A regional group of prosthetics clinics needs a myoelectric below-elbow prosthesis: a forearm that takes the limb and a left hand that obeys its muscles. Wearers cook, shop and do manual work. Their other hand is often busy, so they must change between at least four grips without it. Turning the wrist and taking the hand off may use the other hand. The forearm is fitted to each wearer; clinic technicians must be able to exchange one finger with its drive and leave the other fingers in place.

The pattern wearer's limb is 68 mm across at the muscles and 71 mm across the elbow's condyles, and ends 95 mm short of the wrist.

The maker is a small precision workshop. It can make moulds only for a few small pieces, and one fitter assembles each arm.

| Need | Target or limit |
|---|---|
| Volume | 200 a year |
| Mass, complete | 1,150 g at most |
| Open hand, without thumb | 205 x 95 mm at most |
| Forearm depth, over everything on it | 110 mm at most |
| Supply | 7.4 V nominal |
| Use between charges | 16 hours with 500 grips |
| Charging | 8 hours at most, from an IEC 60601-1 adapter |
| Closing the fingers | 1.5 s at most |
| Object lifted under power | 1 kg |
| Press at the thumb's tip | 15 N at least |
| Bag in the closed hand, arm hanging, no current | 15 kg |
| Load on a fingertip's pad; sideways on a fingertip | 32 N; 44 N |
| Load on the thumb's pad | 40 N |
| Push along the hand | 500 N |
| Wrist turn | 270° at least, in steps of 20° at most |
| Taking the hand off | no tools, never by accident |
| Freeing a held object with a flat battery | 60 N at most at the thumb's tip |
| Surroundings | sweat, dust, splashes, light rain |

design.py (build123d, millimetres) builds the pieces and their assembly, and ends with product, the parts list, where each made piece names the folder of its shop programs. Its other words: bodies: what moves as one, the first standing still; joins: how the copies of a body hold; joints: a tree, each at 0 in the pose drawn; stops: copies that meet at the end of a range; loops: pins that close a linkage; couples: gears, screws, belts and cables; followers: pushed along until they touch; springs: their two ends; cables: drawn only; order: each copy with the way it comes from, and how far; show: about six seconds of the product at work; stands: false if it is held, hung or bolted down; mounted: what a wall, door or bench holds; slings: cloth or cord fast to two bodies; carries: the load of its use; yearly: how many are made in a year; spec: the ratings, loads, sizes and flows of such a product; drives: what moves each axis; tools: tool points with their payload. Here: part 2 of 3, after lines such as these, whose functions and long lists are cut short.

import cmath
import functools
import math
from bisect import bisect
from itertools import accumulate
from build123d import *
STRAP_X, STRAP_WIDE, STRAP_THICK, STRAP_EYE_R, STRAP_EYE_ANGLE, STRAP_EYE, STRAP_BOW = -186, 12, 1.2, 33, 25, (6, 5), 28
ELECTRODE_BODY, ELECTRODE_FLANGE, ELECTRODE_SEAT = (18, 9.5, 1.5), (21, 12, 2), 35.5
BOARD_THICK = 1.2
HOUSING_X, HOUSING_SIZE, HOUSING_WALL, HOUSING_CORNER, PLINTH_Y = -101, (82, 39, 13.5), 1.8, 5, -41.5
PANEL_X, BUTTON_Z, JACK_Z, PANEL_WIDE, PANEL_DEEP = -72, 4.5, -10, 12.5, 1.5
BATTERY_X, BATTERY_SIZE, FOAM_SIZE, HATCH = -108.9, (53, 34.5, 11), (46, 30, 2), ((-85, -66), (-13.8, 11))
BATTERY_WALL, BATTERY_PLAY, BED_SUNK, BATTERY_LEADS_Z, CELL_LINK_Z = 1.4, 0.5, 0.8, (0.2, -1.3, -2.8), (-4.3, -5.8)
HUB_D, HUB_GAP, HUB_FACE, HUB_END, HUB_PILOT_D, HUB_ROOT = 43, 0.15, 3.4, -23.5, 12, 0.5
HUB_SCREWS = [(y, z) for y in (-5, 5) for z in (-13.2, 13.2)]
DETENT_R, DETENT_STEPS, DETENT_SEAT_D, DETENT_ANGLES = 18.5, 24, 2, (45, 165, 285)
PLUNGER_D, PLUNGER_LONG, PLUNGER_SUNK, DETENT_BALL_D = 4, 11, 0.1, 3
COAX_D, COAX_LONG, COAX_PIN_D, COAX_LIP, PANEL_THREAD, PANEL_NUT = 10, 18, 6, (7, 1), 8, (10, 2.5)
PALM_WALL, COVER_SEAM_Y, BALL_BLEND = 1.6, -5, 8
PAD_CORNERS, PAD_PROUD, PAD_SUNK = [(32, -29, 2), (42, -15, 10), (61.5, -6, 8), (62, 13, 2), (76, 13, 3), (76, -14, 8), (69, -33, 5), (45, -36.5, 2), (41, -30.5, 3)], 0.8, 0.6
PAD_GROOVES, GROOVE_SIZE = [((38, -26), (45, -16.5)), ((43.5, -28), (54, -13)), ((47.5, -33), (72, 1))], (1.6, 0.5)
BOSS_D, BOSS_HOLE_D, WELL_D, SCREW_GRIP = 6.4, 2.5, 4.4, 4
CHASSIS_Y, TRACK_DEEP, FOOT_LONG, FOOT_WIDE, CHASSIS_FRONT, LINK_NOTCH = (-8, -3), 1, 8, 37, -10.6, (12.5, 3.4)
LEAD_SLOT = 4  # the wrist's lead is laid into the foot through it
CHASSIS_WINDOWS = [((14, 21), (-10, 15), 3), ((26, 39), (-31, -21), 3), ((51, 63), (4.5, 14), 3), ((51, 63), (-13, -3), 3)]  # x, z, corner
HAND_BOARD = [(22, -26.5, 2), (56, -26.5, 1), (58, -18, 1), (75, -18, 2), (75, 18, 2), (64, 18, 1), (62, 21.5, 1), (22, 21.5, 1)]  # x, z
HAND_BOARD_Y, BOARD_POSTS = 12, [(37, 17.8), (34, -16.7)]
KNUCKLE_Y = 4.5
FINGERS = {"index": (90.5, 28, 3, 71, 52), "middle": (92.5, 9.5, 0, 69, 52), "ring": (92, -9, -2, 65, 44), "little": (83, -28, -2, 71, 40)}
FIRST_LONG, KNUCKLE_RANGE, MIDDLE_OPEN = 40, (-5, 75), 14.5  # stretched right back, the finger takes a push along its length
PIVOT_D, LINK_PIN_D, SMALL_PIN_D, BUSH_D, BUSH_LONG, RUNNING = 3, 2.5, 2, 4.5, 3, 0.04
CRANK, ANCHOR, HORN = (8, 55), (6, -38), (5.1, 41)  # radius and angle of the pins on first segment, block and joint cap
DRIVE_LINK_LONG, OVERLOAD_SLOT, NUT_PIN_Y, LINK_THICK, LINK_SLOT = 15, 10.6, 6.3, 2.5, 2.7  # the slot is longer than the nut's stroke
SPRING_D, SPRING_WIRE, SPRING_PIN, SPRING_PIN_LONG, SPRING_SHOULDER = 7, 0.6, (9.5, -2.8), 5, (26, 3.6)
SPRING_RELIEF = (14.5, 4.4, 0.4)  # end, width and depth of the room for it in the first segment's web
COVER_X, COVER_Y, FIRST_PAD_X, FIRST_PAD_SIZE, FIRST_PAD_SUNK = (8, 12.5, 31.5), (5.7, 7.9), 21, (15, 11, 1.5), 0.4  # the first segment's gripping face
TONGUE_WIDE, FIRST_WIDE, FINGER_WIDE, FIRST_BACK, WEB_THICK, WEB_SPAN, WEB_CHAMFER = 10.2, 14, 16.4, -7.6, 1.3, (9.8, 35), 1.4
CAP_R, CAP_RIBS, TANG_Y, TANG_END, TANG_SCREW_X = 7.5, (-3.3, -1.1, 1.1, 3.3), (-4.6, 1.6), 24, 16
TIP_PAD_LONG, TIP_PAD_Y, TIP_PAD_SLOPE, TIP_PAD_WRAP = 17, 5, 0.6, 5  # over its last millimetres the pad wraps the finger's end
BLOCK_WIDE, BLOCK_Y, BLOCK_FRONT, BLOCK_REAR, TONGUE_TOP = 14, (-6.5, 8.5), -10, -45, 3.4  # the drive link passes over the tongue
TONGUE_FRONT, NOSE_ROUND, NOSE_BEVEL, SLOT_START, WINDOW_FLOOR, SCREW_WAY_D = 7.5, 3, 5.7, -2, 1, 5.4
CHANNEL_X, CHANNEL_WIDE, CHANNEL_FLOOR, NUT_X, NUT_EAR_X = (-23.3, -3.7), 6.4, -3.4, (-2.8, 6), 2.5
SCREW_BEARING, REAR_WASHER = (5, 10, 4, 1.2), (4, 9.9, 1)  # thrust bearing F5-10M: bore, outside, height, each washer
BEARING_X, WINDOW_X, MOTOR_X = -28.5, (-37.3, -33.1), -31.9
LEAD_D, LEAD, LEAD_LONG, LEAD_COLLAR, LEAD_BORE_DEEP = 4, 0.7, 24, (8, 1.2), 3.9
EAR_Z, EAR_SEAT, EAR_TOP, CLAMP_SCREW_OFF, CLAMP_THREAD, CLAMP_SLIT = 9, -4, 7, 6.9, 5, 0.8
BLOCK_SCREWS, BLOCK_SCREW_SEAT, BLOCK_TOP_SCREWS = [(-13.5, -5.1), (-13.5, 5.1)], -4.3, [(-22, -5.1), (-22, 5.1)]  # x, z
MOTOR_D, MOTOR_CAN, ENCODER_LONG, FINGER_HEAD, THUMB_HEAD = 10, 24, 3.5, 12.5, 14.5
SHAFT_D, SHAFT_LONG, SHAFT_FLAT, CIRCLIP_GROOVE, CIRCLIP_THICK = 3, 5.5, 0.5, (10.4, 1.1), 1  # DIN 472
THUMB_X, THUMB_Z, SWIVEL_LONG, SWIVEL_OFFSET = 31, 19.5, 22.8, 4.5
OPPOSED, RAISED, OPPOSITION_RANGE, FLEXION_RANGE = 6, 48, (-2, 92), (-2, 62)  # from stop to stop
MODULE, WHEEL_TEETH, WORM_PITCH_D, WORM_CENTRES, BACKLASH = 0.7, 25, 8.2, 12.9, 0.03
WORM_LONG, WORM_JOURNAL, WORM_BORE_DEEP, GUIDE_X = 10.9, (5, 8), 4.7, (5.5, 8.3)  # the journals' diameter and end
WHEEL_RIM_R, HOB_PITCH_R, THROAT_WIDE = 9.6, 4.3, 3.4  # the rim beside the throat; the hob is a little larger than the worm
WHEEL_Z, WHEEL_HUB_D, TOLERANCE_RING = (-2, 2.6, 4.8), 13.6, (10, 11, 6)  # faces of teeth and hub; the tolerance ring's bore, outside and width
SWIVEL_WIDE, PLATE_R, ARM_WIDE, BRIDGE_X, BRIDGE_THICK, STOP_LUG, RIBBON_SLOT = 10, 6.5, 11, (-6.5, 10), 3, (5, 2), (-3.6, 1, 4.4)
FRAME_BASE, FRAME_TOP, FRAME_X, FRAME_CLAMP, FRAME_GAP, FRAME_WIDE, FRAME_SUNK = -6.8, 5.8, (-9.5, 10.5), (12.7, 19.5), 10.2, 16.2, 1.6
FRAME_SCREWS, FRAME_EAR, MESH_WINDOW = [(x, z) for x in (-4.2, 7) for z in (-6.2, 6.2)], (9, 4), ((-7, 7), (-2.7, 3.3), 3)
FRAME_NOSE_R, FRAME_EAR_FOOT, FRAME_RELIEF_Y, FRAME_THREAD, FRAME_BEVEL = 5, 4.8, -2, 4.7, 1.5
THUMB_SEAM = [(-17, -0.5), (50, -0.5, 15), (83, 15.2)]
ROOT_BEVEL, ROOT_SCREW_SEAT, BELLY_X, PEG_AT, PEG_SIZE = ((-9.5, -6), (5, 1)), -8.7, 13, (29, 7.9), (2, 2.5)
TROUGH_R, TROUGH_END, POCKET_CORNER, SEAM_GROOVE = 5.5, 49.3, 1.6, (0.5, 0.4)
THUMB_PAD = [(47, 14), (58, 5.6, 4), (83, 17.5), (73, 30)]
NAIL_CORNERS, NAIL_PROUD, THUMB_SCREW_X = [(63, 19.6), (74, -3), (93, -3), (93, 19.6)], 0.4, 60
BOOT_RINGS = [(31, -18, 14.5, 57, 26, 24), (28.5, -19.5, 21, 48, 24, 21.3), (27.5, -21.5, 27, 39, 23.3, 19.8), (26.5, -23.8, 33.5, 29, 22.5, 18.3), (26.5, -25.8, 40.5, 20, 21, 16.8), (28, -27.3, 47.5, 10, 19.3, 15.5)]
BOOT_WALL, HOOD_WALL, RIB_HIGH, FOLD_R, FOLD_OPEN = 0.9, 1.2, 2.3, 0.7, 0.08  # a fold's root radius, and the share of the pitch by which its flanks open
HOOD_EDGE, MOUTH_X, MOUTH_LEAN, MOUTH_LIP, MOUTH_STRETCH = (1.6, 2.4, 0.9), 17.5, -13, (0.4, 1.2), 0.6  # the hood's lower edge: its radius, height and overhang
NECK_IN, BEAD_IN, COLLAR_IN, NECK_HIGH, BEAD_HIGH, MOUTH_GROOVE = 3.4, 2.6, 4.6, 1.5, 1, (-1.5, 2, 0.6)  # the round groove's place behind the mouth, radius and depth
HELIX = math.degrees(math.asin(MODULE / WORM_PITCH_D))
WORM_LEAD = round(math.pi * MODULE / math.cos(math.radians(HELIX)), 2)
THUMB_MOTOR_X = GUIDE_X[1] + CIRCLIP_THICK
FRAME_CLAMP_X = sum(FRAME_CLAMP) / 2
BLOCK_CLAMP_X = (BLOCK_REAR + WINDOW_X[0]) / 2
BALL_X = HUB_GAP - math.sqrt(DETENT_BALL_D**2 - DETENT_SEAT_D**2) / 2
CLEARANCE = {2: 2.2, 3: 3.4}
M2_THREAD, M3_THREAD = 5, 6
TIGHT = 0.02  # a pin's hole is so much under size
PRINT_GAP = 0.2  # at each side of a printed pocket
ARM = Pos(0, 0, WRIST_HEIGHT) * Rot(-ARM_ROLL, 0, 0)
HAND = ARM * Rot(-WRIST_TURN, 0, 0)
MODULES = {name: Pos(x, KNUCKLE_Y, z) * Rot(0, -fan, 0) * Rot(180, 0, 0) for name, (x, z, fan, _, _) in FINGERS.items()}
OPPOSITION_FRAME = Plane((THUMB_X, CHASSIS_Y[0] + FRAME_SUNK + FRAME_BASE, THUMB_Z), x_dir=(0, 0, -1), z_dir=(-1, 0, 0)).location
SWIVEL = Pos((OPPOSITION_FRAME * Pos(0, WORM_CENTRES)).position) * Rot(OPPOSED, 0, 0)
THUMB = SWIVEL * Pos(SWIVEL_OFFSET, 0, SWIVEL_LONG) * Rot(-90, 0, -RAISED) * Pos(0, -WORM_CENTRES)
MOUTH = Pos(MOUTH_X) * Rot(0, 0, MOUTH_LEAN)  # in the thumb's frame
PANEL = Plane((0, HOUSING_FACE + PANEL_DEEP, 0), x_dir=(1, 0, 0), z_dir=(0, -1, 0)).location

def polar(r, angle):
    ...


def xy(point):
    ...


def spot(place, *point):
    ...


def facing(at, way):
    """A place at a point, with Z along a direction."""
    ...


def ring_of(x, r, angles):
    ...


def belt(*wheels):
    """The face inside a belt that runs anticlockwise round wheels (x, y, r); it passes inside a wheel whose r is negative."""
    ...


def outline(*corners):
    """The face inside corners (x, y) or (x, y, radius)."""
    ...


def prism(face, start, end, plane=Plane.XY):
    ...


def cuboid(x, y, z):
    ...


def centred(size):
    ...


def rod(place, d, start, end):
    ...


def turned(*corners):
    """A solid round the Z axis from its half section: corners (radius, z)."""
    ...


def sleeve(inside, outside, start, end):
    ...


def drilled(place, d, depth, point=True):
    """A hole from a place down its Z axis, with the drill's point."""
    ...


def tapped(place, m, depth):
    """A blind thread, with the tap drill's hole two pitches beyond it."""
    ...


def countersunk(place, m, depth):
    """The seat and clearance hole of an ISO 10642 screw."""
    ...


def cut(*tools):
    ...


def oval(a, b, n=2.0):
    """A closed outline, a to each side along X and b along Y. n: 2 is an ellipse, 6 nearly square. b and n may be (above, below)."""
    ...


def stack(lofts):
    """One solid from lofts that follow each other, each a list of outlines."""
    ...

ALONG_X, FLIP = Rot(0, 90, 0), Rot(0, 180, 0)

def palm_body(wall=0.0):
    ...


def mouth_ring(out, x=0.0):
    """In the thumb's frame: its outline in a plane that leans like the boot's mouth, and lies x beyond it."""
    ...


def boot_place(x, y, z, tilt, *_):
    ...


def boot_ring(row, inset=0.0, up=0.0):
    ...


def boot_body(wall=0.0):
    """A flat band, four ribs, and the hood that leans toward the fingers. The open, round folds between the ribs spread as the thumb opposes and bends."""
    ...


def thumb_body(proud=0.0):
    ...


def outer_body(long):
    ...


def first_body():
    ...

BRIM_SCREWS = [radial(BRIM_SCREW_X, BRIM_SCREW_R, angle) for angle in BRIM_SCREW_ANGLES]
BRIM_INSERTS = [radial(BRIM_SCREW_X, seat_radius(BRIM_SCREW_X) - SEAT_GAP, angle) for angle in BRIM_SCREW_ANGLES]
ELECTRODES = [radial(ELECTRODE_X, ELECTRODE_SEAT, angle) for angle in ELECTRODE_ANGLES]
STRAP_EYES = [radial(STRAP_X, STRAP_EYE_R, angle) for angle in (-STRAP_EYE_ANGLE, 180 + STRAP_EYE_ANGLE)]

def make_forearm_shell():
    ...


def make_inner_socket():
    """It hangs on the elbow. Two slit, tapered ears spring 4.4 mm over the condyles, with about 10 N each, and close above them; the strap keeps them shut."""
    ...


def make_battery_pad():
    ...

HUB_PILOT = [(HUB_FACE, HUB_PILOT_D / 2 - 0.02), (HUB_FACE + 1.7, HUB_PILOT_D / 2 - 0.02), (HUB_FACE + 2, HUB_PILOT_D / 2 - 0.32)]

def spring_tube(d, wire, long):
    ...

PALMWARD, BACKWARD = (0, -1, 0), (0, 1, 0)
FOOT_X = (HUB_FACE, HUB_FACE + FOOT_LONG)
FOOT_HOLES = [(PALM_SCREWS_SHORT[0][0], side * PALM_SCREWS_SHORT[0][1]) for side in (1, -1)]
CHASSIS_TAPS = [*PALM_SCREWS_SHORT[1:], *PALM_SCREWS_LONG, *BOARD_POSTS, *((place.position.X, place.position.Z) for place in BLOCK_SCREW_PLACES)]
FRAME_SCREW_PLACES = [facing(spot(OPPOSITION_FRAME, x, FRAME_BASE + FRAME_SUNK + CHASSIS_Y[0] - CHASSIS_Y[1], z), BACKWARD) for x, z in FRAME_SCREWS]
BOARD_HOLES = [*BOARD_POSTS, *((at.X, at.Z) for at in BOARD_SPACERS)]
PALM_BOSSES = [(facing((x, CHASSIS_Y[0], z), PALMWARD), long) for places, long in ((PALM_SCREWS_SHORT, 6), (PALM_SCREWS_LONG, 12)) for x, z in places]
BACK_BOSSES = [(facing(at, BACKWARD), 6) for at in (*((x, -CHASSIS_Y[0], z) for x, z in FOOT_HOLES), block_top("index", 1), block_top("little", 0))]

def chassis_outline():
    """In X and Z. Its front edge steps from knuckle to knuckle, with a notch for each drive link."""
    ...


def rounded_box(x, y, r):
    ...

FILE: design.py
def make_chassis():
    with BuildPart() as chassis:
        add(prism(chassis_outline(), -CHASSIS_Y[1], -CHASSIS_Y[0], Plane.XZ))
        add(cuboid(FOOT_X, (CHASSIS_Y[0], -CHASSIS_Y[0]), centred(FOOT_WIDE)))
        cut(*(prism(rounded_box(*window), 0, 10, Plane.XZ) for window in CHASSIS_WINDOWS))
        # the opposition frame's seat is open toward the thumb edge
        cut(OPPOSITION_FRAME * prism(rounded_box((-16, FRAME_CLAMP[1] + 0.3), centred(FRAME_WIDE + 0.1), 1.6), -FRAME_BASE - 2, -FRAME_BASE, Plane.XZ))
        cut(rod(ALONG_X, HUB_PILOT_D, 0, FOOT_X[1] + 0.5), cuboid(FOOT_X, (0, -CHASSIS_Y[0]), centred(LEAD_SLOT)))
        cut(*(tapped(facing((FOOT_X[0], y, z), (-1, 0, 0)), 3, M3_THREAD) for y, z in HUB_SCREWS))
        cut(*(tapped(facing((x, side * CHASSIS_Y[0], z), (0, -side, 0)), 2, M2_THREAD) for x, z in FOOT_HOLES for side in (1, -1)))
        cut(*(drilled(facing((x, CHASSIS_Y[0], z), PALMWARD), 2, 6) for x, z in CHASSIS_TAPS))
        cut(*(countersunk(place, 2, 5) for place in FRAME_SCREW_PLACES))
        # a shallow track for each knuckle block, open at the front
        cut(*(module * prism(rounded_box((BLOCK_REAR - 2.5, 0), centred(BLOCK_WIDE + 0.1), 2.1), -BLOCK_Y[1], -BLOCK_Y[1] + 2 * TRACK_DEEP, Plane.XZ) for module in MODULES.values()))
    return chassis.part


def make_hand_board():
    with BuildPart() as board:
        with BuildSketch():
            add(outline(*((x, -z, r) for x, z, r in HAND_BOARD)))
            with Locations([(x, -z) for x, z in BOARD_HOLES]):
                Circle(1.1, mode=Mode.SUBTRACT)
        extrude(amount=BOARD_THICK)
    return board.part


def collar(inset, start, end):
    """A slice of the oval on which the boot stands."""
    return Solid.extrude(Face(boot_ring(BOOT_RINGS[0], inset, start)), Plane(boot_place(*BOOT_RINGS[0])).z_dir * (end - start))


def before_knuckles(face):
    """A side profile, drawn across each finger's share of the hand's width."""
    spans = [(-20, 9.9), (-9.9, 9.9), (-9.9, 10.3), (-9.2, 20)]
    return [module * prism(face, *span) for module, span in zip(MODULES.values(), spans)]


@functools.cache
def both_covers():
    seat, front = BOOT_RINGS[0], CHASSIS_FRONT + 1.6
    with BuildPart() as room:
        add(palm_body(PALM_WALL))
        cut(Solid.make_loft([boot_ring(seat, -1.2, -PALM_WALL), boot_ring(seat, -10.8, 10.5), boot_ring(seat, -10.8, 15)], ruled=True))
        cut(*before_knuckles(outline((front - 1.4, 12.7), (30, 12.7), (30, 40), (front - 1.4, 40))))
        cut(*(rod(place, BOSS_D, 0, 25) for place, _ in PALM_BOSSES + BACK_BOSSES))
    with BuildPart() as covers:
        add(palm_body())
        # the ball of the thumb, blended into the palm
        add(Solid.make_loft([boot_ring(seat, -0.6), boot_place(*seat) * Pos(0, -5.5, -14) * oval(seat[4] + 1, seat[5] + 2)]))
        fillet(covers.edges(Select.NEW).sort_by(SortBy.LENGTH)[-1], BALL_BLEND)
        cut(Solid.make_loft([boot_ring(seat, -0.2), boot_ring(seat, -8, 10)]))
        cut(room.part)
        add(collar(NECK_IN, -0.5, NECK_HIGH))
        add(collar(BEAD_IN, NECK_HIGH, NECK_HIGH + BEAD_HIGH))
        cut(collar(COLLAR_IN, -9, 5))
        for tool in before_knuckles(outline((front, 40), (front, -8.7, 8.5), (0, -8.7), (0, -30), (40, -30), (40, 40))):
            cut(tool)
        cut(*(rod(place, BOSS_HOLE_D, -1, 25) for place, _ in PALM_BOSSES + BACK_BOSSES))
        cut(*(rod(place, WELL_D, long - SCREW_GRIP, 25) for place, long in PALM_BOSSES + BACK_BOSSES))
    return covers.part


def pad_field():
    return prism(outline(*PAD_CORNERS), 5, 40, Plane.XZ)


def pad_back():
    return Pos(0, PAD_SUNK) * palm_body()


def make_palm_cover():
    with BuildPart() as cover:
        add(both_covers())
        split(bisect_by=Plane.XZ.offset(0.1 - COVER_SEAM_Y))
        cut(pad_field() - pad_back())
        # room for the hub's flange, the chassis' corner, and the opposition frame's end and clamp
        cut(rod(ALONG_X, HUB_D + 0.8, 0, HUB_FACE + 0.3))
        cut(MODULES["index"] * cuboid((-22, CHASSIS_FRONT + 0.3), (KNUCKLE_Y - COVER_SEAM_Y - 1, KNUCKLE_Y - CHASSIS_Y[0] + 0.3), (-8.2, 0)))
        cut(OPPOSITION_FRAME * cuboid((FRAME_X[0] - 0.2, 0), (FRAME_BASE - 2, FRAME_TOP), centred(FRAME_WIDE + 0.4)))
        cut(OPPOSITION_FRAME * cuboid((FRAME_CLAMP[0] - 0.3, FRAME_CLAMP[1] + 0.3), (0, FRAME_EAR[0] + 0.3), centred(2 * FRAME_EAR[1] + 0.6)))
    return cover.part


def make_back_cover():
    with BuildPart() as cover:
        add(both_covers())
        split(bisect_by=Plane.XZ.offset(-0.1 - COVER_SEAM_Y), keep=Keep.BOTTOM)
        cut(MODULES["index"] * cuboid((BLOCK_REAR - 0.3, BLOCK_REAR + 4), (0, 12), (-BLOCK_WIDE / 2 - 0.3, 0)))  # room for that block's corner
    return cover.part


@functools.cache
def pad_face():
    """The palm pad as a solid that runs on into the hand."""
    with BuildPart() as pad:
        add(pad_field() & Pos(0, -PAD_PROUD) * palm_body())
        for a, b in PAD_GROOVES:
            cut(prism(belt((*a, GROOVE_SIZE[0] / 2), (*b, GROOVE_SIZE[0] / 2)), 5, 40, Plane.XZ) - Pos(0, GROOVE_SIZE[1] - PAD_PROUD) * palm_body())
        cut(rod(PALM_BOSSES[2][0], WELL_D + 0.6, -5, 30))
    return pad.part


def make_palm_pad():
    with BuildPart() as pad:
        add(pad_face())
        cut(pad_back())
    return pad.part


# ---- Fingers
COUPLER_LONG = abs(FIRST_LONG + polar(HORN[0], HORN[1] + MIDDLE_OPEN) - polar(*ANCHOR))
CHEEK_R, LUG_R, NOSE_R = -FIRST_BACK, 3.2, 6


def linkage(flexion):
    """Places, in the finger's frame, of nut, drive link, first segment, coupling link and joint cap at a knuckle angle."""
    crank, middle, anchor = polar(CRANK[0], CRANK[1] + flexion), polar(FIRST_LONG, flexion), polar(*ANCHOR)
    nut = complex(crank.real - math.sqrt(DRIVE_LINK_LONG**2 - (crank.imag - NUT_PIN_Y) ** 2), NUT_PIN_Y)
    span = anchor - middle
    horn = middle + cmath.rect(HORN[0], cmath.phase(span) - math.acos((abs(span) ** 2 + HORN[0] ** 2 - COUPLER_LONG**2) / (2 * abs(span) * HORN[0])))
    aim = lambda at, to, less=0: Pos(*xy(at)) * Rot(0, 0, math.degrees(cmath.phase(to - at)) - less)
    return {"nut": Pos(nut.real), "link": aim(nut, crank), "first": Rot(0, 0, flexion), "coupler": aim(anchor, horn), "outer": aim(middle, horn, HORN[1])}


def circlip_groove(place):
    """It lies just before a gearmotor's face; X points into the seat."""
    return rod(place * ALONG_X, CIRCLIP_GROOVE[0], 0, CIRCLIP_GROOVE[1])


def make_knuckle_block():
    (back, top), half = BLOCK_Y, BLOCK_WIDE / 2
    side = outline((BLOCK_REAR, back), (TONGUE_FRONT, back, NOSE_ROUND), (TONGUE_FRONT, TONGUE_TOP - NOSE_BEVEL), (TONGUE_FRONT - NOSE_BEVEL, TONGUE_TOP), (BLOCK_FRONT, TONGUE_TOP), (BLOCK_FRONT, top), (BLOCK_REAR, top))
    with BuildPart() as block:
        add(prism(side, -half, half))
        # the ear of the motor's clamp, the window that frees its jaw, and the tongue
        add(prism(outline((BLOCK_REAR, 0), (BLOCK_REAR, EAR_Z), (WINDOW_X[0], EAR_Z), (WINDOW_X[0] + 2, half, 3), (WINDOW_X[1], half), (WINDOW_X[1], 0)), -EAR_TOP, -EAR_SEAT, Plane.XZ))
        cut(cuboid((BLOCK_REAR, WINDOW_X[0]), (back, EAR_SEAT), (CLAMP_SCREW_OFF - 2.1, half)), cuboid(WINDOW_X, (back, WINDOW_FLOOR), centred(2 * EAR_Z)))
        cut(*(prism(rounded_box((BLOCK_FRONT, 15), sorted((way * TONGUE_WIDE / 2, way * 15)), 2.1), -top, -back, Plane.XZ) for way in (1, -1)))
        # the nut's channel, and the coupling link's slot
        cut(prism(rounded_box(CHANNEL_X, centred(CHANNEL_WIDE), 1.6), -top, -CHANNEL_FLOOR, Plane.XZ))
        cut(prism(rounded_box((SLOT_START, 12), centred(LINK_SLOT), 1.3), -top, -back, Plane.XZ))
        # one bore takes thrust bearing, rear washer, circlip and gearmotor
        cut(rod(ALONG_X, MOTOR_D, BLOCK_REAR, BEARING_X + SCREW_BEARING[2]), circlip_groove(Pos(MOTOR_X)), rod(ALONG_X, SCREW_WAY_D, BEARING_X, CHANNEL_X[0] + 1.5))
        cut(cuboid((BLOCK_REAR, WINDOW_X[0] + 1), centred(CLAMP_SLIT), (0, EAR_Z)))
        clamp = facing((BLOCK_CLAMP_X, 0, CLAMP_SCREW_OFF), (0, -1, 0))
        cut(rod(clamp, CLEARANCE[2], 0, -back), tapped(clamp, 2, CLAMP_THREAD))
        cut(rod(Pos(), BUSH_D, -half, half), rod(Pos(*xy(polar(*ANCHOR))), LINK_PIN_D - TIGHT, -half, half))
        for x, z in BLOCK_SCREWS:  # heads sunk in the block's back
            cut(prism(rounded_box((x - 2.2, BLOCK_FRONT + 4), sorted((z - math.copysign(2.1, z), 2 * z)), 2.1), -BLOCK_SCREW_SEAT, -back, Plane.XZ))
            cut(rod(facing((x, top, z), (0, -1, 0)), CLEARANCE[2], 0, top - back))
        cut(*(tapped(facing((x, back, z), (0, -1, 0)), 2, M2_THREAD) for x, z in BLOCK_TOP_SCREWS))
    return block.part


LEAD_RELIEF = (SCREW_BEARING[2] + 0.3, SCREW_BEARING[2] + 1.5, LEAD_D / 2 - 0.5)
LEAD_OUTSIDE = [(LEAD_LONG, LEAD_D / 2 - 0.5), (LEAD_LONG - 0.5, LEAD_D / 2), (LEAD_RELIEF[0], LEAD_D / 2), (LEAD_RELIEF[0], SCREW_BEARING[0] / 2 - 0.3), (SCREW_BEARING[2], SCREW_BEARING[0] / 2),
                (0, SCREW_BEARING[0] / 2), (0, LEAD_COLLAR[0] / 2), (-LEAD_COLLAR[1], LEAD_COLLAR[0] / 2)]
SHAFT_BORE_CORNER, SHAFT_FLAT_PLAY = 0.52, 0.05


def flatted(d, start, end):
    """A shaft along X with a flat toward -Y."""
    return rod(ALONG_X, d, start, end) - cuboid((start, end), (-d, SHAFT_FLAT - d / 2), (-d, d))


def shaft_bore(mouth, deep):
    """The flatted bore in which a gearmotor's shaft floats: a milled pocket with a flat floor; X points into it. Its corners are relieved sideways, so the shaft's edges are free and bear on the whole flat."""
    r, flat = (SHAFT_D + RUNNING) / 2, SHAFT_FLAT - SHAFT_D / 2 - SHAFT_FLAT_PLAY
    section = (Face(Wire.make_circle(r)) & rounded_box((flat, SHAFT_D), centred(2 * SHAFT_D), 0)).face()
    relief = belt(*((flat + SHAFT_BORE_CORNER, end, SHAFT_BORE_CORNER) for end in centred(2 * math.sqrt(r**2 - flat**2))))
    return mouth * (prism(section, 0, deep, Plane.YZ) + prism(relief, 0, deep, Plane.YZ))


def make_lead_screw():
    """Its collar lies between the thrust bearing and the rear washer, so the gearmotor feels no thrust either way."""
    with BuildPart() as screw:
        revolve(outline((LEAD_LONG, 0), *LEAD_OUTSIDE, (-LEAD_COLLAR[1], 0)), Axis.X)
        revolve(outline((LEAD_RELIEF[0], LEAD_RELIEF[2]), LEAD_RELIEF[1:], (LEAD_RELIEF[1], 3), (LEAD_RELIEF[0], 3)), Axis.X, mode=Mode.SUBTRACT)
        cut(shaft_bore(Pos(-LEAD_COLLAR[1]), LEAD_BORE_DEEP))
    return screw.part


NUT_Y, NUT_WIDE, CLEVIS_FLOOR = (CHANNEL_FLOOR + 0.05, BLOCK_Y[1] - 0.05), CHANNEL_WIDE - 0.1, NUT_PIN_Y - 3.2


def make_drive_nut():
    """Its front is low, so that the crank pin passes over it when a blow folds the finger."""
    with BuildPart() as nut:
        add(prism(rounded_box(NUT_X, centred(NUT_WIDE), 1.6), -NUT_Y[1], -NUT_Y[0], Plane.XZ))
        cut(cuboid(NUT_X, (CLEVIS_FLOOR, NUT_Y[1]), centred(LINK_SLOT)), cuboid((NUT_EAR_X, NUT_X[1]), (CLEVIS_FLOOR, NUT_Y[1]), centred(NUT_WIDE)))
        cut(rod(ALONG_X, LEAD_D, *NUT_X), rod(Pos(0, NUT_PIN_Y), SMALL_PIN_D + TIGHT, *centred(NUT_WIDE)))
    return nut.part


def make_drive_link():
    """The nut's pin pulls in the rear end of the slot; a blow on the finger's back folds it right up without loading the screw."""
    with BuildPart() as link:
        with BuildSketch():
            add(belt((-0.3, 0, 2.3), (DRIVE_LINK_LONG, 0, 2.8)))
            with Locations((OVERLOAD_SLOT / 2, 0)):
                SlotCenterToCenter(OVERLOAD_SLOT, SMALL_PIN_D + RUNNING, mode=Mode.SUBTRACT)
            with Locations((DRIVE_LINK_LONG, 0)):
                Circle((PIVOT_D + RUNNING) / 2, mode=Mode.SUBTRACT)
        extrude(amount=LINK_THICK / 2, both=True)
    return link.part


def make_coupling_link():
    """Its shank guides the return spring, which presses on its two shoulders; it is hollowed where it passes the middle pin."""
    (x, out), r = SPRING_SHOULDER, 2.3
    with BuildPart() as link:
        with BuildSketch():
            add(belt((0, 0, r), (x - 0.2, -r - 0.2, -0.2), (x + 0.3, 0.3 - out, 0.3), (x + 0.7, 0.5 - out, 0.5), (x + 2.3, -2.8, -1), (COUPLER_LONG - 4.2, -5.45, -4), (COUPLER_LONG, 0, r),
                     (x + 5, r + 6, -6), (x + 0.5, out - 0.6, 0.6), (x + 0.3, out - 0.3, 0.3), (x - 0.2, r + 0.2, -0.2)))
            with Locations((0, 0), (COUPLER_LONG, 0)):
                Circle((LINK_PIN_D + RUNNING) / 2, mode=Mode.SUBTRACT)
        extrude(amount=LINK_THICK / 2, both=True)
    return link.part


def spring_ends(flexion):
    """Where the return spring bears on the first segment's pins and on the link's shoulders. The link slides back as the finger closes, and squeezes it."""
    places = linkage(flexion)
    pins = spot(places["coupler"].inverse() * places["first"], *SPRING_PIN, 0)
    return [spot(places["coupler"], x, 0, 0) for x in (pins.X + LINK_PIN_D / 2, SPRING_SHOULDER[0])]


RETURN_SPRING_LONG = round(min(math.dist(*spring_ends(finger[3])) for finger in FINGERS.values()), 2)


def make_return_spring():
    return spring_tube(SPRING_D, SPRING_WIRE, RETURN_SPRING_LONG)


CRANK_PIN = xy(polar(*CRANK))
FIRST_HOLES = [((0, 0), PIVOT_D - TIGHT), ((FIRST_LONG, 0), PIVOT_D - TIGHT), (CRANK_PIN, PIVOT_D - TIGHT), (SPRING_PIN, LINK_PIN_D - TIGHT)]
CHANNEL_GAP = TONGUE_WIDE + 0.2


def first_outline(out=0.0):
    return belt((0, 0, CHEEK_R + out), (WEB_SPAN[1] - 2, FIRST_BACK + 6, 6 + out), (FIRST_LONG, 0, NOSE_R + out), (16, 16.4, out - 10), (*CRANK_PIN, LUG_R + out))


def web_corners(gap=0.0):
    """The first segment's section, with the chamfers on its back."""
    half, back, c = FIRST_WIDE / 2 + gap, FIRST_BACK - gap, WEB_CHAMFER
    return outline((back, c - half), (back + c, -half), (20, -half), (20, half), (back + c, half), (back, half - c))


def make_first_segment():
    with BuildPart() as segment:
        add(prism(first_outline(), *centred(FIRST_WIDE)))
        add(prism(web_corners(), -10, 50, Plane.YZ), mode=Mode.INTERSECT)
        cut(cuboid((-10, 50), (FIRST_BACK + WEB_THICK, 15), centred(CHANNEL_GAP)))
        cut(*(prism(rounded_box(x, centred(CHANNEL_GAP), 1.1), 0, 10, Plane.XZ) for x in ((-12, WEB_SPAN[0]), (WEB_SPAN[1], 52))))
        cut(prism(rounded_box((0, SPRING_RELIEF[0]), centred(SPRING_RELIEF[1]), 2.1), 0, SPRING_RELIEF[2] - FIRST_BACK - WEB_THICK, Plane.XZ))
        cut(*(rod(Pos(*at), d, *centred(FIRST_WIDE)) for at, d in FIRST_HOLES))
    return segment.part


def make_first_shell():
    """It covers back and sides of the first segment, and leaves a bright edge at the middle joint."""
    start, end = WEB_SPAN[0] - 1.8, WEB_SPAN[1] - 1.5
    side = belt((0, 0, CHEEK_R + 0.2), (9, -9, 2), (end, -11, 0), (end, 0, 0), (end - 5, 3, 3.2), (16, 16.6, -10), (*CRANK_PIN, LUG_R + 0.2))
    with BuildPart() as shell:
        add(first_body())
        add(prism(side, -10, 10), mode=Mode.INTERSECT)
        cut(prism(web_corners(0.1), -12, 50, Plane.YZ))
        cut(cuboid((-12, start), (-12, 0), centred(FIRST_WIDE + 0.2)))
    return shell.part


FIRST_PAD = Plane((FIRST_PAD_X, COVER_Y[1] - FIRST_PAD_SUNK, 0), x_dir=(1, 0, 0), z_dir=(0, 1, 0)).location


def make_first_cover():
    """It closes the first segment's palm side over spring and link: its edges lie on both cheeks, and its middle drops between them."""
    (start, edges, end), (low, top), inside = COVER_X, COVER_Y, CHANNEL_GAP / 2 - PRINT_GAP
    with BuildPart() as cover:
        add(prism(outline((start, low), (end, low), (end, top, 1.2), (start, top, 1.2)), *centred(FIRST_WIDE)))
        for sides in ((inside, FIRST_WIDE), (-FIRST_WIDE, -inside)):
            cut(prism(first_outline(), *sides), cuboid((start, edges), (low, top), sides))
        cut(FIRST_PAD * prism(rounded_box(*(centred(size + 2 * PRINT_GAP) for size in FIRST_PAD_SIZE[:2]), 2.5 + PRINT_GAP), 0, 3))
    return cover.part


def make_first_pad():
    with BuildPart() as pad:
        with BuildSketch():
            RectangleRounded(*FIRST_PAD_SIZE[:2], 2.5)
        extrude(amount=FIRST_PAD_SIZE[2])
    return pad.part


HORN_PIN = xy(polar(*HORN))
CAP_SLOT_Y, CAP_SLOT_X, CAP_STEP_X, RIB_SIZE = -0.3, 8.2, 1.5, (0.8, 0.4)
RIB_SAW_D, RIB_ARC = 10, (175, 285)
RIB_PATH_R = CAP_R - RIB_SIZE[1] + RIB_SAW_D / 2


def cap_outline(out=0.0):
    low, high = TANG_Y
    return belt((0, 0, CAP_R + out), (CAP_STEP_X + out, -CAP_R - out, 0), (CAP_STEP_X + 2.1, low - 2.1, out - 2.1), (TANG_END - 1, low + 1, 1 + out), (TANG_END - 1, high - 1, 1 + out), (11.5, high + 3, out - 3))


def make_joint_cap():
    with BuildPart() as cap:
        add(prism(cap_outline(), *centred(TONGUE_WIDE)))
        cut(prism(rounded_box((-10, CAP_SLOT_X), centred(LINK_SLOT), 1.1), -10, -CAP_SLOT_Y, Plane.XZ))
        with BuildSketch(*(Plane.XY.offset(z) for z in CAP_RIBS)):  # grooves over the knuckle of the cap
            SlotArc(Edge.make_three_point_arc(*(xy(polar(RIB_PATH_R, angle)) for angle in (RIB_ARC[0], sum(RIB_ARC) / 2, RIB_ARC[1]))), RIB_SAW_D)
        extrude(amount=RIB_SIZE[0] / 2, both=True, mode=Mode.SUBTRACT)
        cut(rod(Pos(), BUSH_D, -6, 6), rod(Pos(*HORN_PIN), LINK_PIN_D - TIGHT, -6, 6))
        cut(rod(facing((TANG_SCREW_X, 0, 0), (0, 1, 0)), 2, -6, 6))
    return cap.part


def tip_pad_room(long=0.0, reach=5):
    heel, toe = long - TIP_PAD_LONG, long - TIP_PAD_WRAP
    return prism(outline((heel - reach * TIP_PAD_SLOPE, TIP_PAD_Y + reach), (heel, TIP_PAD_Y), (toe, TIP_PAD_Y, 3), (long + reach, TIP_PAD_Y - TIP_PAD_WRAP - reach), (long + reach, TIP_PAD_Y + reach)), -2 * reach, 2 * reach)


TIP_SCREW = facing((TANG_SCREW_X, 4.6, 0), (0, 1, 0))


def outer_segment(long):
    with BuildPart() as segment:
        add(outer_body(long))
        # room for the first segment's nose and, when folded, for its palm side
        cut(prism(outline((CAP_STEP_X + PRINT_GAP, -10), (CAP_STEP_X + PRINT_GAP, -6.3), (5.6, -5.1, 6), (12, 10), (-5, 10), (-5, -10)), -10, 10))
        # the screw draws the tang against the pocket's palm side
        cut(prism(Pos(0, -PRINT_GAP) * cap_outline(PRINT_GAP), *centred(TONGUE_WIDE + 2 * PRINT_GAP)))
        cut(tip_pad_room(long))
        cut(rod(TIP_SCREW, BOSS_HOLE_D, -4, 0), rod(TIP_SCREW, WELL_D, 0, 5))
    return segment.part


def make_long_fingertip():
    return outer_segment(FINGERS["middle"][4])


def make_ring_fingertip():
    return outer_segment(FINGERS["ring"][4])


def make_little_fingertip():
    return outer_segment(FINGERS["little"][4])


def make_finger_pad():
    long = FINGERS["middle"][4]
    with BuildPart() as pad:
        add(Pos(-long) * outer_body(long))
        add(tip_pad_room(), mode=Mode.INTERSECT)
    return pad.part


PRESS = 0.03


def bush_outside(long):
    r = (BUSH_D + PRESS) / 2
    return [(long, r - 0.15), (long - 0.3, r), (0, r)]


def make_bush(long=BUSH_LONG):
    """A reamer is run through each pair once it is pressed in."""
    with BuildPart() as bush:
        revolve(outline(*bush_outside(long), (0, (PIVOT_D + RUNNING) / 2), (long, (PIVOT_D + RUNNING) / 2)), Axis.X)
    return bush.part


def make_swivel_bush():
    """It lines the whole of a boss, and is reamed once it is pressed in."""
    return make_bush(SWIVEL_WIDE)


# ---- Thumb
GUIDE_LONG, GUIDE_D = GUIDE_X[1] - GUIDE_X[0], MOTOR_D - RUNNING
GUIDE_OUTSIDE = [(GUIDE_LONG, GUIDE_D / 2 - 0.4), (GUIDE_LONG - 0.4, GUIDE_D / 2), (0.4, GUIDE_D / 2), (0, GUIDE_D / 2 - 0.4)]
WORM_TIP_R, WORM_ROOT_R = WORM_PITCH_D / 2 + MODULE, WORM_PITCH_D / 2 - 1.25 * MODULE
WORM_COLLAR, WORM_GROOVE_FLOOR, FLANK = 0.8, 0.5, 20
WORM_COLLAR_D, WORM_JOURNAL_D = 2 * WORM_ROOT_R - 0.15, WORM_JOURNAL[0] - RUNNING

WHEEL_PITCH_R = MODULE * WHEEL_TEETH / math.cos(math.radians(HELIX)) / 2
THROAT_R = WORM_CENTRES - WHEEL_PITCH_R - MODULE
WHEEL_BORE = [(WHEEL_Z[2], TOLERANCE_RING[1] / 2), (WHEEL_Z[0] + 0.4, TOLERANCE_RING[1] / 2), (WHEEL_Z[0], TOLERANCE_RING[1] / 2 + 0.3)]


def make_worm_frame():
    """One for opposition and one for flexion: guides, worm, circlip and gearmotor go into one bore, and the cheeks carry the swivel's pin."""
    half, clamp_half, (ear_y, ear_half), (far, near) = FRAME_WIDE / 2, -FRAME_BASE, FRAME_EAR, FRAME_X
    with BuildPart() as frame:
        add(prism(belt((far, FRAME_BASE + FRAME_BEVEL, 0), (far + FRAME_BEVEL, FRAME_BASE, 0), (near, FRAME_BASE, 0), (near, FRAME_TOP, 0), (0, WORM_CENTRES, FRAME_NOSE_R), (far, FRAME_TOP, 0)), -half, half))
        add(prism(outline((near, FRAME_BASE), (FRAME_CLAMP[1], FRAME_BASE), (FRAME_CLAMP[1], ear_y), (FRAME_CLAMP[0], ear_y), (FRAME_CLAMP[0], FRAME_RELIEF_Y, 1.05), (near, FRAME_RELIEF_Y, 1.05), (near, 0), (0, 0)), -clamp_half, clamp_half))
        cut(*(cuboid(FRAME_CLAMP, (FRAME_EAR_FOOT, ear_y), sorted((way * ear_half, way * half))) for way in (1, -1)))
        # the floor between the cheeks is the swivel's stop; the wheel reaches the worm through a window in it
        cut(cuboid(FRAME_X, (FRAME_TOP, 20), centred(FRAME_GAP)))
        cut(prism(rounded_box(*MESH_WINDOW[:2], 1.6), -FRAME_TOP, -MESH_WINDOW[2], Plane.XZ))
        cut(rod(ALONG_X, MOTOR_D, -GUIDE_X[1], FRAME_CLAMP[1]), circlip_groove(Pos(THUMB_MOTOR_X) * FLIP))
        cut(cuboid(FRAME_CLAMP, (0, ear_y), centred(CLAMP_SLIT)))
        clamp = Pos(FRAME_CLAMP_X, CLAMP_SCREW_OFF)
        cut(rod(clamp, CLEARANCE[2], 0, half), rod(clamp, 2, -half, 0))
        cut(rod(Pos(0, WORM_CENTRES), PIVOT_D + TIGHT, -half, half))
        cut(*(tapped(facing((x, FRAME_BASE, z), (0, -1, 0)), 2, FRAME_THREAD) for x, z in FRAME_SCREWS))
    return frame.part


def make_thrust_guide():
    with BuildPart() as guide:
        revolve(outline(*GUIDE_OUTSIDE, (0, WORM_JOURNAL[0] / 2), (GUIDE_LONG, WORM_JOURNAL[0] / 2)), Axis.X)
    return guide.part


def make_worm():
    """Single start, right hand. It runs on its own journals and collars; the gearmotor's shaft floats in it, and gives only torque."""
    top = WORM_TIP_R + 0.1
    mouth = WORM_GROOVE_FLOOR / 2 + (top - WORM_ROOT_R) * math.tan(math.radians(FLANK))
    section = Plane.XZ * outline((WORM_ROOT_R, -WORM_GROOVE_FLOOR / 2), (top, -mouth), (top, mouth), (WORM_ROOT_R, WORM_GROOVE_FLOOR / 2))
    turn = Rot(0, 90, 0) * Rot(0, 0, 90) * Solid.sweep(section, Wire(Edge.make_helix(WORM_LEAD, WORM_LEAD, WORM_PITCH_D / 2)), is_frenet=True)
    with BuildPart() as worm:
        add(Rot(45, 0, 0) * rod(ALONG_X, 2 * WORM_TIP_R, *centred(WORM_LONG - 2 * WORM_COLLAR)))
        for k in range(-3, 3):
            cut(Pos(k * WORM_LEAD) * turn)
        add(rod(ALONG_X, WORM_COLLAR_D, *centred(WORM_LONG)))
        add(rod(ALONG_X, WORM_JOURNAL_D, *centred(2 * WORM_JOURNAL[1])))
        cut(shaft_bore(Pos(WORM_JOURNAL[1]) * FLIP, WORM_BORE_DEEP))
    return worm.part


@functools.cache
def wheel_section(z):
    """The teeth at one level: involutes, turned by the worm's lead angle, and thicker where the worm curves away."""
    pressure, rise = math.radians(FLANK), HOB_PITCH_R - math.sqrt(HOB_PITCH_R**2 - min(abs(z), THROAT_WIDE / 2) ** 2)
    base, root, tip = WHEEL_PITCH_R * math.cos(pressure), WHEEL_PITCH_R - 1.25 * MODULE, WHEEL_RIM_R + 0.05
    involute = lambda r: math.tan(a := math.acos(min(base / r, 1))) - a
    half = lambda r: math.degrees(math.pi / 2 / WHEEL_TEETH + (rise * math.tan(pressure) - BACKLASH / 2) / WHEEL_PITCH_R + involute(WHEEL_PITCH_R) - involute(r))
    radii, edges = (root, base, WHEEL_PITCH_R, (WHEEL_PITCH_R + tip) / 2, tip), []
    for middle in (k * 360 / WHEEL_TEETH for k in range(WHEEL_TEETH)):
        rising, falling = ([xy(polar(r, middle + way * half(r))) for r in radii] for way in (-1, 1))
        edges += [Edge.make_spline([Vector(p) for p in rising], parameters=range(5)), Edge.make_line(rising[-1], falling[-1]), Edge.make_spline([Vector(p) for p in falling[::-1]], parameters=range(5)),
                  Edge.make_line(falling[0], xy(polar(root, middle + 360 / WHEEL_TEETH - half(root))))]
    return Pos(0, 0, z) * Rot(0, 0, z * math.degrees(math.tan(math.radians(HELIX)) / WHEEL_PITCH_R)) * Wire(edges)


def make_worm_wheel():
    """Bronze, and throated: its teeth wrap the worm, and bear on it along a line."""
    (back, front, hub), (low, high) = WHEEL_Z, centred(THROAT_WIDE)
    with BuildPart() as wheel:
        add(stack([[wheel_section(z) for z in levels] for levels in ((back, low), (low, 0, high), (high, front))]))
        add(rod(Pos(), 2 * WHEEL_RIM_R, back, front), mode=Mode.INTERSECT)
        Torus(WORM_CENTRES, THROAT_R, mode=Mode.SUBTRACT)
        add(rod(Pos(), WHEEL_HUB_D, front, hub))
        cut(turned((0, back), *((r, z) for z, r in WHEEL_BORE[::-1]), (0, hub)))
    return wheel.part


# each wheel in the swivel's frame: Z along its pin, X toward the bridge; and the angle of that X in its worm frame, as drawn
WHEELS = [Plane((0, 0, 0), x_dir=(0, 0, 1), z_dir=(-1, 0, 0)).location, Plane((SWIVEL_OFFSET, 0, SWIVEL_LONG), x_dir=(0, 0, -1), z_dir=(0, 1, 0)).location]
WHEEL_ANGLES = (180 - OPPOSED, 90 + RAISED)
BRIDGE_Z = [SWIVEL_LONG / 2 + end for end in centred(BRIDGE_THICK)]
GROMMET_X = (HUB_PILOT[-1][0] + 0.2, FOOT_X[1])


def stop_plate(angle, swing):
    """A plate of the swivel: at each end of the swing one of its two lugs lands on the worm frame's floor."""
    (out, r), arm = STOP_LUG, BRIDGE_Z[1]
    first, second = (complex(side * out, FRAME_TOP - WORM_CENTRES + r) * polar(1, end - angle) for side, end in zip((-1, 1), swing))
    return belt((arm, -ARM_WIDE / 2, 0), (arm, ARM_WIDE / 2, 0), (*xy(first), r), (0, 0, PLATE_R), (*xy(second), r))


def make_thumb_swivel():
    """Two plates at right angles on a bridge. Each has a boss on which its wheel sits by a tolerance ring, which slips at 3.5 N m."""
    half, (slot_y, slot_wide, slot_deep) = SWIVEL_WIDE / 2, RIBBON_SLOT
    with BuildPart() as swivel:
        add(cuboid(BRIDGE_X, centred(ARM_WIDE), BRIDGE_Z))
        for place, angle, swing in zip(WHEELS, WHEEL_ANGLES, (OPPOSITION_RANGE, FLEXION_RANGE)):
            add(place * prism(stop_plate(angle, swing), -half, WHEEL_Z[0]))
            add(rod(place, TOLERANCE_RING[0], WHEEL_Z[0], half))
            cut(rod(place, BUSH_D, -half, half))
        cut(cuboid((BRIDGE_X[0], BRIDGE_X[0] + slot_deep), [slot_y + side for side in centred(slot_wide)], BRIDGE_Z))  # the flexion motor's ribbon is laid in edgewise
    return swivel.part


ROOT_SCREWS = [facing((x, ROOT_SCREW_SEAT, z), (0, -1, 0)) for x, z in FRAME_SCREWS]
SEAM_SLOPE = math.atan2(THUMB_SEAM[2][1] - THUMB_SEAM[1][1], THUMB_SEAM[2][0] - THUMB_SEAM[1][0])
BELLY_SCREW = facing((THUMB_SCREW_X, THUMB_SEAM[1][1] + (THUMB_SCREW_X - THUMB_SEAM[1][0]) * math.tan(SEAM_SLOPE), 0), (-math.sin(SEAM_SLOPE), math.cos(SEAM_SLOPE), 0))
BELLY_SEAT, BELLY_HEAD_D, BELLY_THREAD = 2, 4.6, 4.6
PEGS = [facing((PEG_AT[0], THUMB_SEAM[0][1], side * PEG_AT[1]), (0, -1, 0)) for side in (1, -1)]
BEHIND_SEAM = [*THUMB_SEAM, (THUMB_SEAM[-1][0], -20), (THUMB_SEAM[0][0], -20)]


def side_cut(corners):
    return prism(outline(*corners), -15, 15)


def thumb_room():
    """What frame and gearmotor take up in the thumb, and the groove for the boot's bead. The gearmotor lies free, half a millimetre from the walls."""
    pocket = lambda end, wide: prism(rounded_box((-12, end + POCKET_CORNER), centred(wide + 2 * PRINT_GAP), POCKET_CORNER), -5, -FRAME_BASE, Plane.XZ)
    trough = Solid.revolve(Face(Wire([Edge.make_line((0, 0), (0, 0, TROUGH_R)), Edge.make_line((0, 0, TROUGH_R), (TROUGH_END, 0, TROUGH_R)),
                                      Edge.make_tangent_arc((TROUGH_END, 0, TROUGH_R), (1, 0, 0), (TROUGH_END + TROUGH_R, 0)), Edge.make_line((TROUGH_END + TROUGH_R, 0), (0, 0))])), 180, Axis.X)
    return [pocket(FRAME_X[1], FRAME_WIDE), pocket(FRAME_CLAMP[1], -2 * FRAME_BASE), trough + prism(belt((0, 0, TROUGH_R), (TROUGH_END, 0, TROUGH_R)), -TROUGH_R, 0, Plane.XZ), mouth_band()]


def mouth_band(more=0.0):
    """What lies outside the floor of the round groove that takes the boot's bead, just inside its mouth."""
    (at, r, deep), steps = MOUTH_GROOVE, (-0.9, -0.7, -0.4, 0, 0.4, 0.7, 0.9)
    floor = Solid.make_loft([Pos(Plane(MOUTH).x_dir * r * k) * mouth_ring(r * (1 - math.sqrt(1 - k * k)) - deep - more, at) for k in steps])
    return MOUTH * cuboid((at + r * steps[0] + 0.05, at + r * steps[-1] - 0.05), centred(40), centred(40)) - floor


def make_thumb_back():
    """The thumb's spine: an aluminium channel that takes the grip from the pad to the worm frame, past the gearmotor."""
    with BuildPart() as back:
        add(thumb_body())
        add(side_cut(BEHIND_SEAM), mode=Mode.INTERSECT)
        cut(side_cut(NAIL_CORNERS), side_cut([*ROOT_BEVEL, (ROOT_BEVEL[0][0], ROOT_BEVEL[1][1])]))
        for tool in thumb_room():
            cut(tool)
        cut(*(countersunk(place, 2, 3) for place in ROOT_SCREWS))
        cut(tapped(BELLY_SCREW, 2, BELLY_THREAD))
        cut(*(drilled(place * FLIP, PEG_SIZE[0] + 2 * PRINT_GAP, PEG_SIZE[1] + 0.5, False) for place in PEGS))
    return back.part


def make_thumb_belly():
    (high, deep), end = SEAM_GROOVE, TROUGH_END + 2
    with BuildPart() as belly:
        add(thumb_body())
        cut(side_cut(BEHIND_SEAM))
        cut(cuboid((-12, BELLY_X), (-5, 20), (-15, 15)))
        cut(side_cut(THUMB_PAD))
        # a shadow groove runs along the seam, from the boot to the tip
        cut((Pos(0, high) * side_cut(BEHIND_SEAM) & cuboid((MOUTH_X + 1, 90), (-5, 20), (-15, 15))) - thumb_body(-deep))
        # room for the clamp's ear and for the gearmotor's ribbon
        cut(cuboid((0, FRAME_CLAMP[1] + 0.3), (0, FRAME_EAR[0] + 0.2), centred(12.4)), prism(outline((0, 0), (end, 0), (end, 6.8, 1), (0, 6.8)), -5.9, 1.5))
        for tool in thumb_room():
            cut(tool)
        cut(rod(BELLY_SCREW, BOSS_HOLE_D, -1, 8), rod(BELLY_SCREW, BELLY_HEAD_D, BELLY_SEAT, 8))
        add([rod(place, PEG_SIZE[0], -1, PEG_SIZE[1]) for place in PEGS])
    return belly.part


def make_thumb_pad():
    with BuildPart() as pad:
        add(thumb_body())
        add(side_cut(THUMB_PAD), mode=Mode.INTERSECT)
        cut(rod(BELLY_SCREW, BELLY_HEAD_D, 0, 12))  # the driver's way to the belly's screw
    return pad.part


def make_thumb_nail():
    with BuildPart() as nail:
        add(thumb_body(NAIL_PROUD))
        add(side_cut(NAIL_CORNERS) & side_cut(BEHIND_SEAM), mode=Mode.INTERSECT)
    return nail.part


@functools.cache
def boot_room():
    """The boot's inside, from the bead that lies in the thumb's groove down through the lip that lies behind the palm cover's bead."""
    return (boot_body(BOOT_WALL) - collar(-3, -1, NECK_HIGH - 0.05) - THUMB * mouth_band(MOUTH_STRETCH)) + collar(NECK_IN, -1, NECK_HIGH)


def make_thumb_boot():
    with BuildPart() as boot:
        add(boot_body())
        cut(boot_room())
    return boot.part


# ---- Bought pieces
def with_socket(corners, across_flats, top, deep):
    with BuildPart() as screw:
        add(turned(*corners))
        with BuildSketch(Plane.XY.offset(top)):
            RegularPolygon(across_flats / 2, 6, major_radius=False)
        extrude(amount=-deep, mode=Mode.SUBTRACT)
    return screw.part


def shank(m, long):
    return (0, -long), (0.38 * m, -long), (m / 2, 0.12 * m - long)


def cap_screw(long):
    return with_socket((*shank(2, long), (1, 0), (1.9, 0), (1.9, 2), (0, 2)), 1.5, 2, 1.1)


def pan_screw(long, m=2):
    return with_socket((*shank(m, long), (m / 2, 0), (2, 0), (2, 0.7), (1.2, 1.6), (0, 1.6)), 1.3, 1.6, 0.9)


def sunk_screw(m, long):
    return with_socket((*shank(m, long), (m / 2, -0.62 * m), (1.12 * m, 0), (0, 0)), 0.65 * m, 0, 0.4 * m)


def button_screw(long):
    return with_socket((*shank(3, long), (1.5, 0), (2.85, 0), (2.85, 0.4), (2.2, 1.2), (1.3, 1.65), (0, 1.65)), 2, 1.65, 1.1)


def dowel(d, long):
    r, c = d / 2, d / 10
    return turned((0, 0), (r - c, 0), (r, c), (r, long - c), (r - c, long), (0, long))


def thrust_bearing(bore, outside, height, washer):
    """Its shaft washer, and its housing washer with the cage of balls."""
    return sleeve(bore, outside - 0.2, 0, washer), sleeve(bore + 0.3, outside - 0.4, washer, height - washer) + sleeve(bore + 0.2, outside, height - washer, height)


def open_ring(inside, outside, thick, gap):
    return sleeve(inside, outside, 0, thick) - cuboid((0, outside), centred(gap), (0, thick))


def hexagon(across_flats, start, end):
    return prism(outline(*(xy(polar(across_flats / math.sqrt(3), 60 * k)) for k in range(6))), start, end)


def gearmotor(head):
    """Along X from its face backward: planetary head, coreless motor, Hall encoder."""
    r, can_end, bore = MOTOR_D / 2, -head - MOTOR_CAN, SHAFT_D / 2 + 0.02
    with BuildPart() as case:
        revolve(outline((0, bore), (0, r - 0.2), (-0.2, r), (0.5 - head, r), (0.5 - head, r - 0.3), (-head, r - 0.3), (-head, r - 0.05), (can_end, r - 0.05), (can_end, r - 0.3), (can_end - ENCODER_LONG, r - 0.3),
                        (can_end - ENCODER_LONG, 0), (-4.1, 0), (-4.1, 3.1), (-2.95, 3.1), (-2.95, bore)), Axis.X)
    return case.part


def make_gearmotor_shaft():
    with BuildPart() as shaft:
        add(rod(ALONG_X, 6, -4, -3))  # the last planet carrier
        add(rod(ALONG_X, SHAFT_D, -3, 1))
        add(flatted(SHAFT_D, 1, SHAFT_LONG))
    return shaft.part


def make_electrode():
    with BuildPart() as electrode:
        Box(*ELECTRODE_FLANGE, align=(Align.CENTER, Align.CENTER, Align.MIN))
        chamfer(electrode.edges().group_by(Axis.Z)[-1], 0.6)
        Box(*ELECTRODE_BODY, align=(Align.CENTER, Align.CENTER, Align.MAX))
        with Locations((0, 0, -ELECTRODE_BODY[2])), GridLocations(6, 0, 3, 1):  # two contacts and their reference
            Box(3.5, 7.5, 1, align=(Align.CENTER, Align.CENTER, Align.MAX))
    return electrode.part


def make_elbow_strap():
    """Each end goes through an ear's slot and is folded back on itself. It lies behind the arm, above the point of the elbow."""
    eye = lambda place, out: place * prism(rounded_box(*(centred(size + 2 * out) for size in STRAP_EYE), 2 + out), *centred(STRAP_WIDE), Plane.YZ)
    near, far = ((place.position.Y, place.position.Z) for place in STRAP_EYES)
    with BuildPart() as strap:
        with BuildSketch(Plane.YZ.offset(STRAP_X)):
            SlotArc(Edge.make_three_point_arc(near, (0, -STRAP_BOW), far), 2 * STRAP_THICK)
        extrude(amount=STRAP_WIDE / 2, both=True)
        add([eye(place, STRAP_THICK) for place in STRAP_EYES])
        cut(*(eye(place, 0) for place in STRAP_EYES))
    return strap.part


def make_battery():
    with BuildPart() as battery:
        Box(*BATTERY_SIZE, align=(Align.CENTER, Align.CENTER, Align.MIN))
        fillet(battery.edges().filter_by(Axis.X), 2)
    return battery.part


# ---- Where the pieces stand
POSE = {name: {link: HAND * MODULES[name] * place for link, place in {"block": Pos(), **linkage(finger[3])}.items()} for name, finger in FINGERS.items()}
BLOCKS, NUTS, LINKS, FIRSTS, COUPLERS, OUTERS = ([POSE[name][link] for name in FINGERS] for link in ("block", "nut", "link", "first", "coupler", "outer"))
SPRING_ENDS = [[spot(block, *end) for end in spring_ends(finger[3])] for block, finger in zip(BLOCKS, FINGERS.values())]
FRAMES = [HAND * OPPOSITION_FRAME, HAND * THUMB]
WHEEL_PLACES = [HAND * SWIVEL * place for place in WHEELS]
# each worm is turned so that its groove takes the wheel's nearest tooth
WORM_TURNS = [-WHEEL_TEETH * (angle - 270) % 360 for angle in WHEEL_ANGLES]
WORMS = [frame * Rot(turn, 0, 0) for frame, turn in zip(FRAMES, WORM_TURNS)]
BALLS = [ARM * Pos(at) for at in ring_of(BALL_X, DETENT_R, DETENT_ANGLES)]
PANEL_PLACES = [ARM * PANEL * Pos(PANEL_X, z) for z in (BUTTON_Z, JACK_Z)]
BATTERY = ARM * Plane((BATTERY_X, PLINTH_Y + BED_SUNK, 0), x_dir=(1, 0, 0), z_dir=PALMWARD).location
CLIP_AT = FRAME_WIDE + 0.05
THUMB_PINS = [frame * Pos(0, WORM_CENTRES, -FRAME_WIDE / 2) for frame in FRAMES]


def bushes(place, wide):
    """Two bushes, pressed in from both faces."""
    return [place * side * Pos(0, 0, wide / 2) * ALONG_X for side in (Pos(), FLIP)]


def middle(pin_long):
    return Pos(0, 0, -pin_long / 2)


if __name__ == "__main__":
    cap_6, cap_8, cap_16, pan_6, pan_12, button_6 = cap_screw(6), cap_screw(8), cap_screw(16), pan_screw(6), pan_screw(12), button_screw(6)
    sunk_2x5, sunk_2x6, sunk_3x8 = sunk_screw(2, 5), sunk_screw(2, 6), sunk_screw(3, 8)
    tapping, insert, brim_insert = pan_screw(6.5, 2.2), sleeve(2, 3, -2.5, 0), sleeve(3, 4, -4, 0)
    pin_5, pin_6, pin_10, pivot_14, nut_pin = dowel(LINK_PIN_D, SPRING_PIN_LONG), dowel(LINK_PIN_D, 6), dowel(LINK_PIN_D, 10), dowel(PIVOT_D, 14), dowel(SMALL_PIN_D, 6)
    clevis_pin = turned((0, -1), (2.5, -1), (2.5, 0), (1.5, 0), (1.5, CLIP_AT), (1.15, CLIP_AT), (1.15, CLIP_AT + 0.65), (1.5, CLIP_AT + 0.65), (1.5, 17.7), (1.2, 18), (0, 18))
    e_clip, circlip = open_ring(2.3, 6, 0.6, 1.9), open_ring(7.6, CIRCLIP_GROOVE[0], CIRCLIP_THICK, 3)
    shaft_washer, housing_washer = thrust_bearing(*SCREW_BEARING)
    rear_washer = sleeve(*REAR_WASHER[:2], 0, REAR_WASHER[2])
    tolerance_ring = sleeve(TOLERANCE_RING[0] - 0.06, TOLERANCE_RING[1] + 0.06, 0, TOLERANCE_RING[2])
    panel_nut = hexagon(PANEL_NUT[0], 0, PANEL_NUT[1]) - rod(Pos(), PANEL_THREAD, 0, PANEL_NUT[1])
    switch = turned((0, 2), (3.2, 2), (3.5, 1.7), (3.5, 0.8), (3.8, 0.8), (3.8, 1.3), (4.6, 1.3), (5, 0.9), (5, 0), (4, 0), (4, -8), (3.3, -8), (3.3, -13), (0, -13))
    jack = turned((0, 1), (1, 1), (1, -8), (2.8, -8), (2.8, 2), (5, 2), (5, 0), (4, 0), (4, -8), (3.25, -8), (3.25, -13), (0, -13))
    charge_plug = turned((0, 3), (5.6, 3), (5.6, 2), (2.85, 2), (2.85, -1), (1.4, -1), (1.4, 1.3), (0, 1.3))  # too short to open the jack's break contact
    coax_plug = turned((0, -6), (3.5, -6), (3.5, -1.5), (6.5, -1.5), (6.5, 0), (4, 0), (4, 5), (COAX_PIN_D / 2, 5), (COAX_PIN_D / 2, 21.5), (2.5, 22), (0, 22))
    coax_socket = turned((COAX_PIN_D / 2 + 0.02, 0), (COAX_D / 2 - 0.03, 0), (COAX_D / 2 - 0.03, COAX_LONG), (0, COAX_LONG), (0, 16), (COAX_PIN_D / 2 + 0.02, 16))
    plunger = turned((0, -PLUNGER_LONG), (PLUNGER_D / 2, -PLUNGER_LONG), (PLUNGER_D / 2, 0), (1.38, 0), (1.52, -0.3), (1.52, -3.2), (0, -3.2))
    post = hexagon(3.5, 0, HAND_BOARD_Y - CHASSIS_Y[1]) + rod(Pos(), 2, -3, 0) - rod(Pos(0, 0, HAND_BOARD_Y - CHASSIS_Y[1]), 2, -6, 0)
    spacer, ball, electrode = sleeve(2.2, 4, 0, 1), Solid.make_sphere(DETENT_BALL_D / 2), make_electrode()
    finger_motor, thumb_motor, shaft = gearmotor(FINGER_HEAD), gearmotor(THUMB_HEAD), make_gearmotor_shaft()
    block, lead_screw, nut, link, coupler, bush = make_knuckle_block(), make_lead_screw(), make_drive_nut(), make_drive_link(), make_coupling_link(), make_bush()
    first, first_shell, cap, long_tip, pad = make_first_segment(), make_first_shell(), make_joint_cap(), make_long_fingertip(), make_finger_pad()
    first_cover, first_pad, battery, battery_pad = make_first_cover(), make_first_pad(), make_battery(), make_battery_pad()
    frame, guide, worm, wheel, return_spring = make_worm_frame(), make_thrust_guide(), make_worm(), make_worm_wheel(), make_return_spring()
    assembly = Compound(children=[
        ARM * make_forearm_shell(),  # Forearm shell-1
        ARM * make_inner_socket(),  # Inner socket-1
        *[ARM * place * button_6 for place in BRIM_SCREWS],  # Brim screw
        *[ARM * place * brim_insert for place in BRIM_INSERTS],  # Brim insert
        *[ARM * place * electrode for place in ELECTRODES],  # Electrode
        ARM * make_elbow_strap(),  # Elbow strap-1
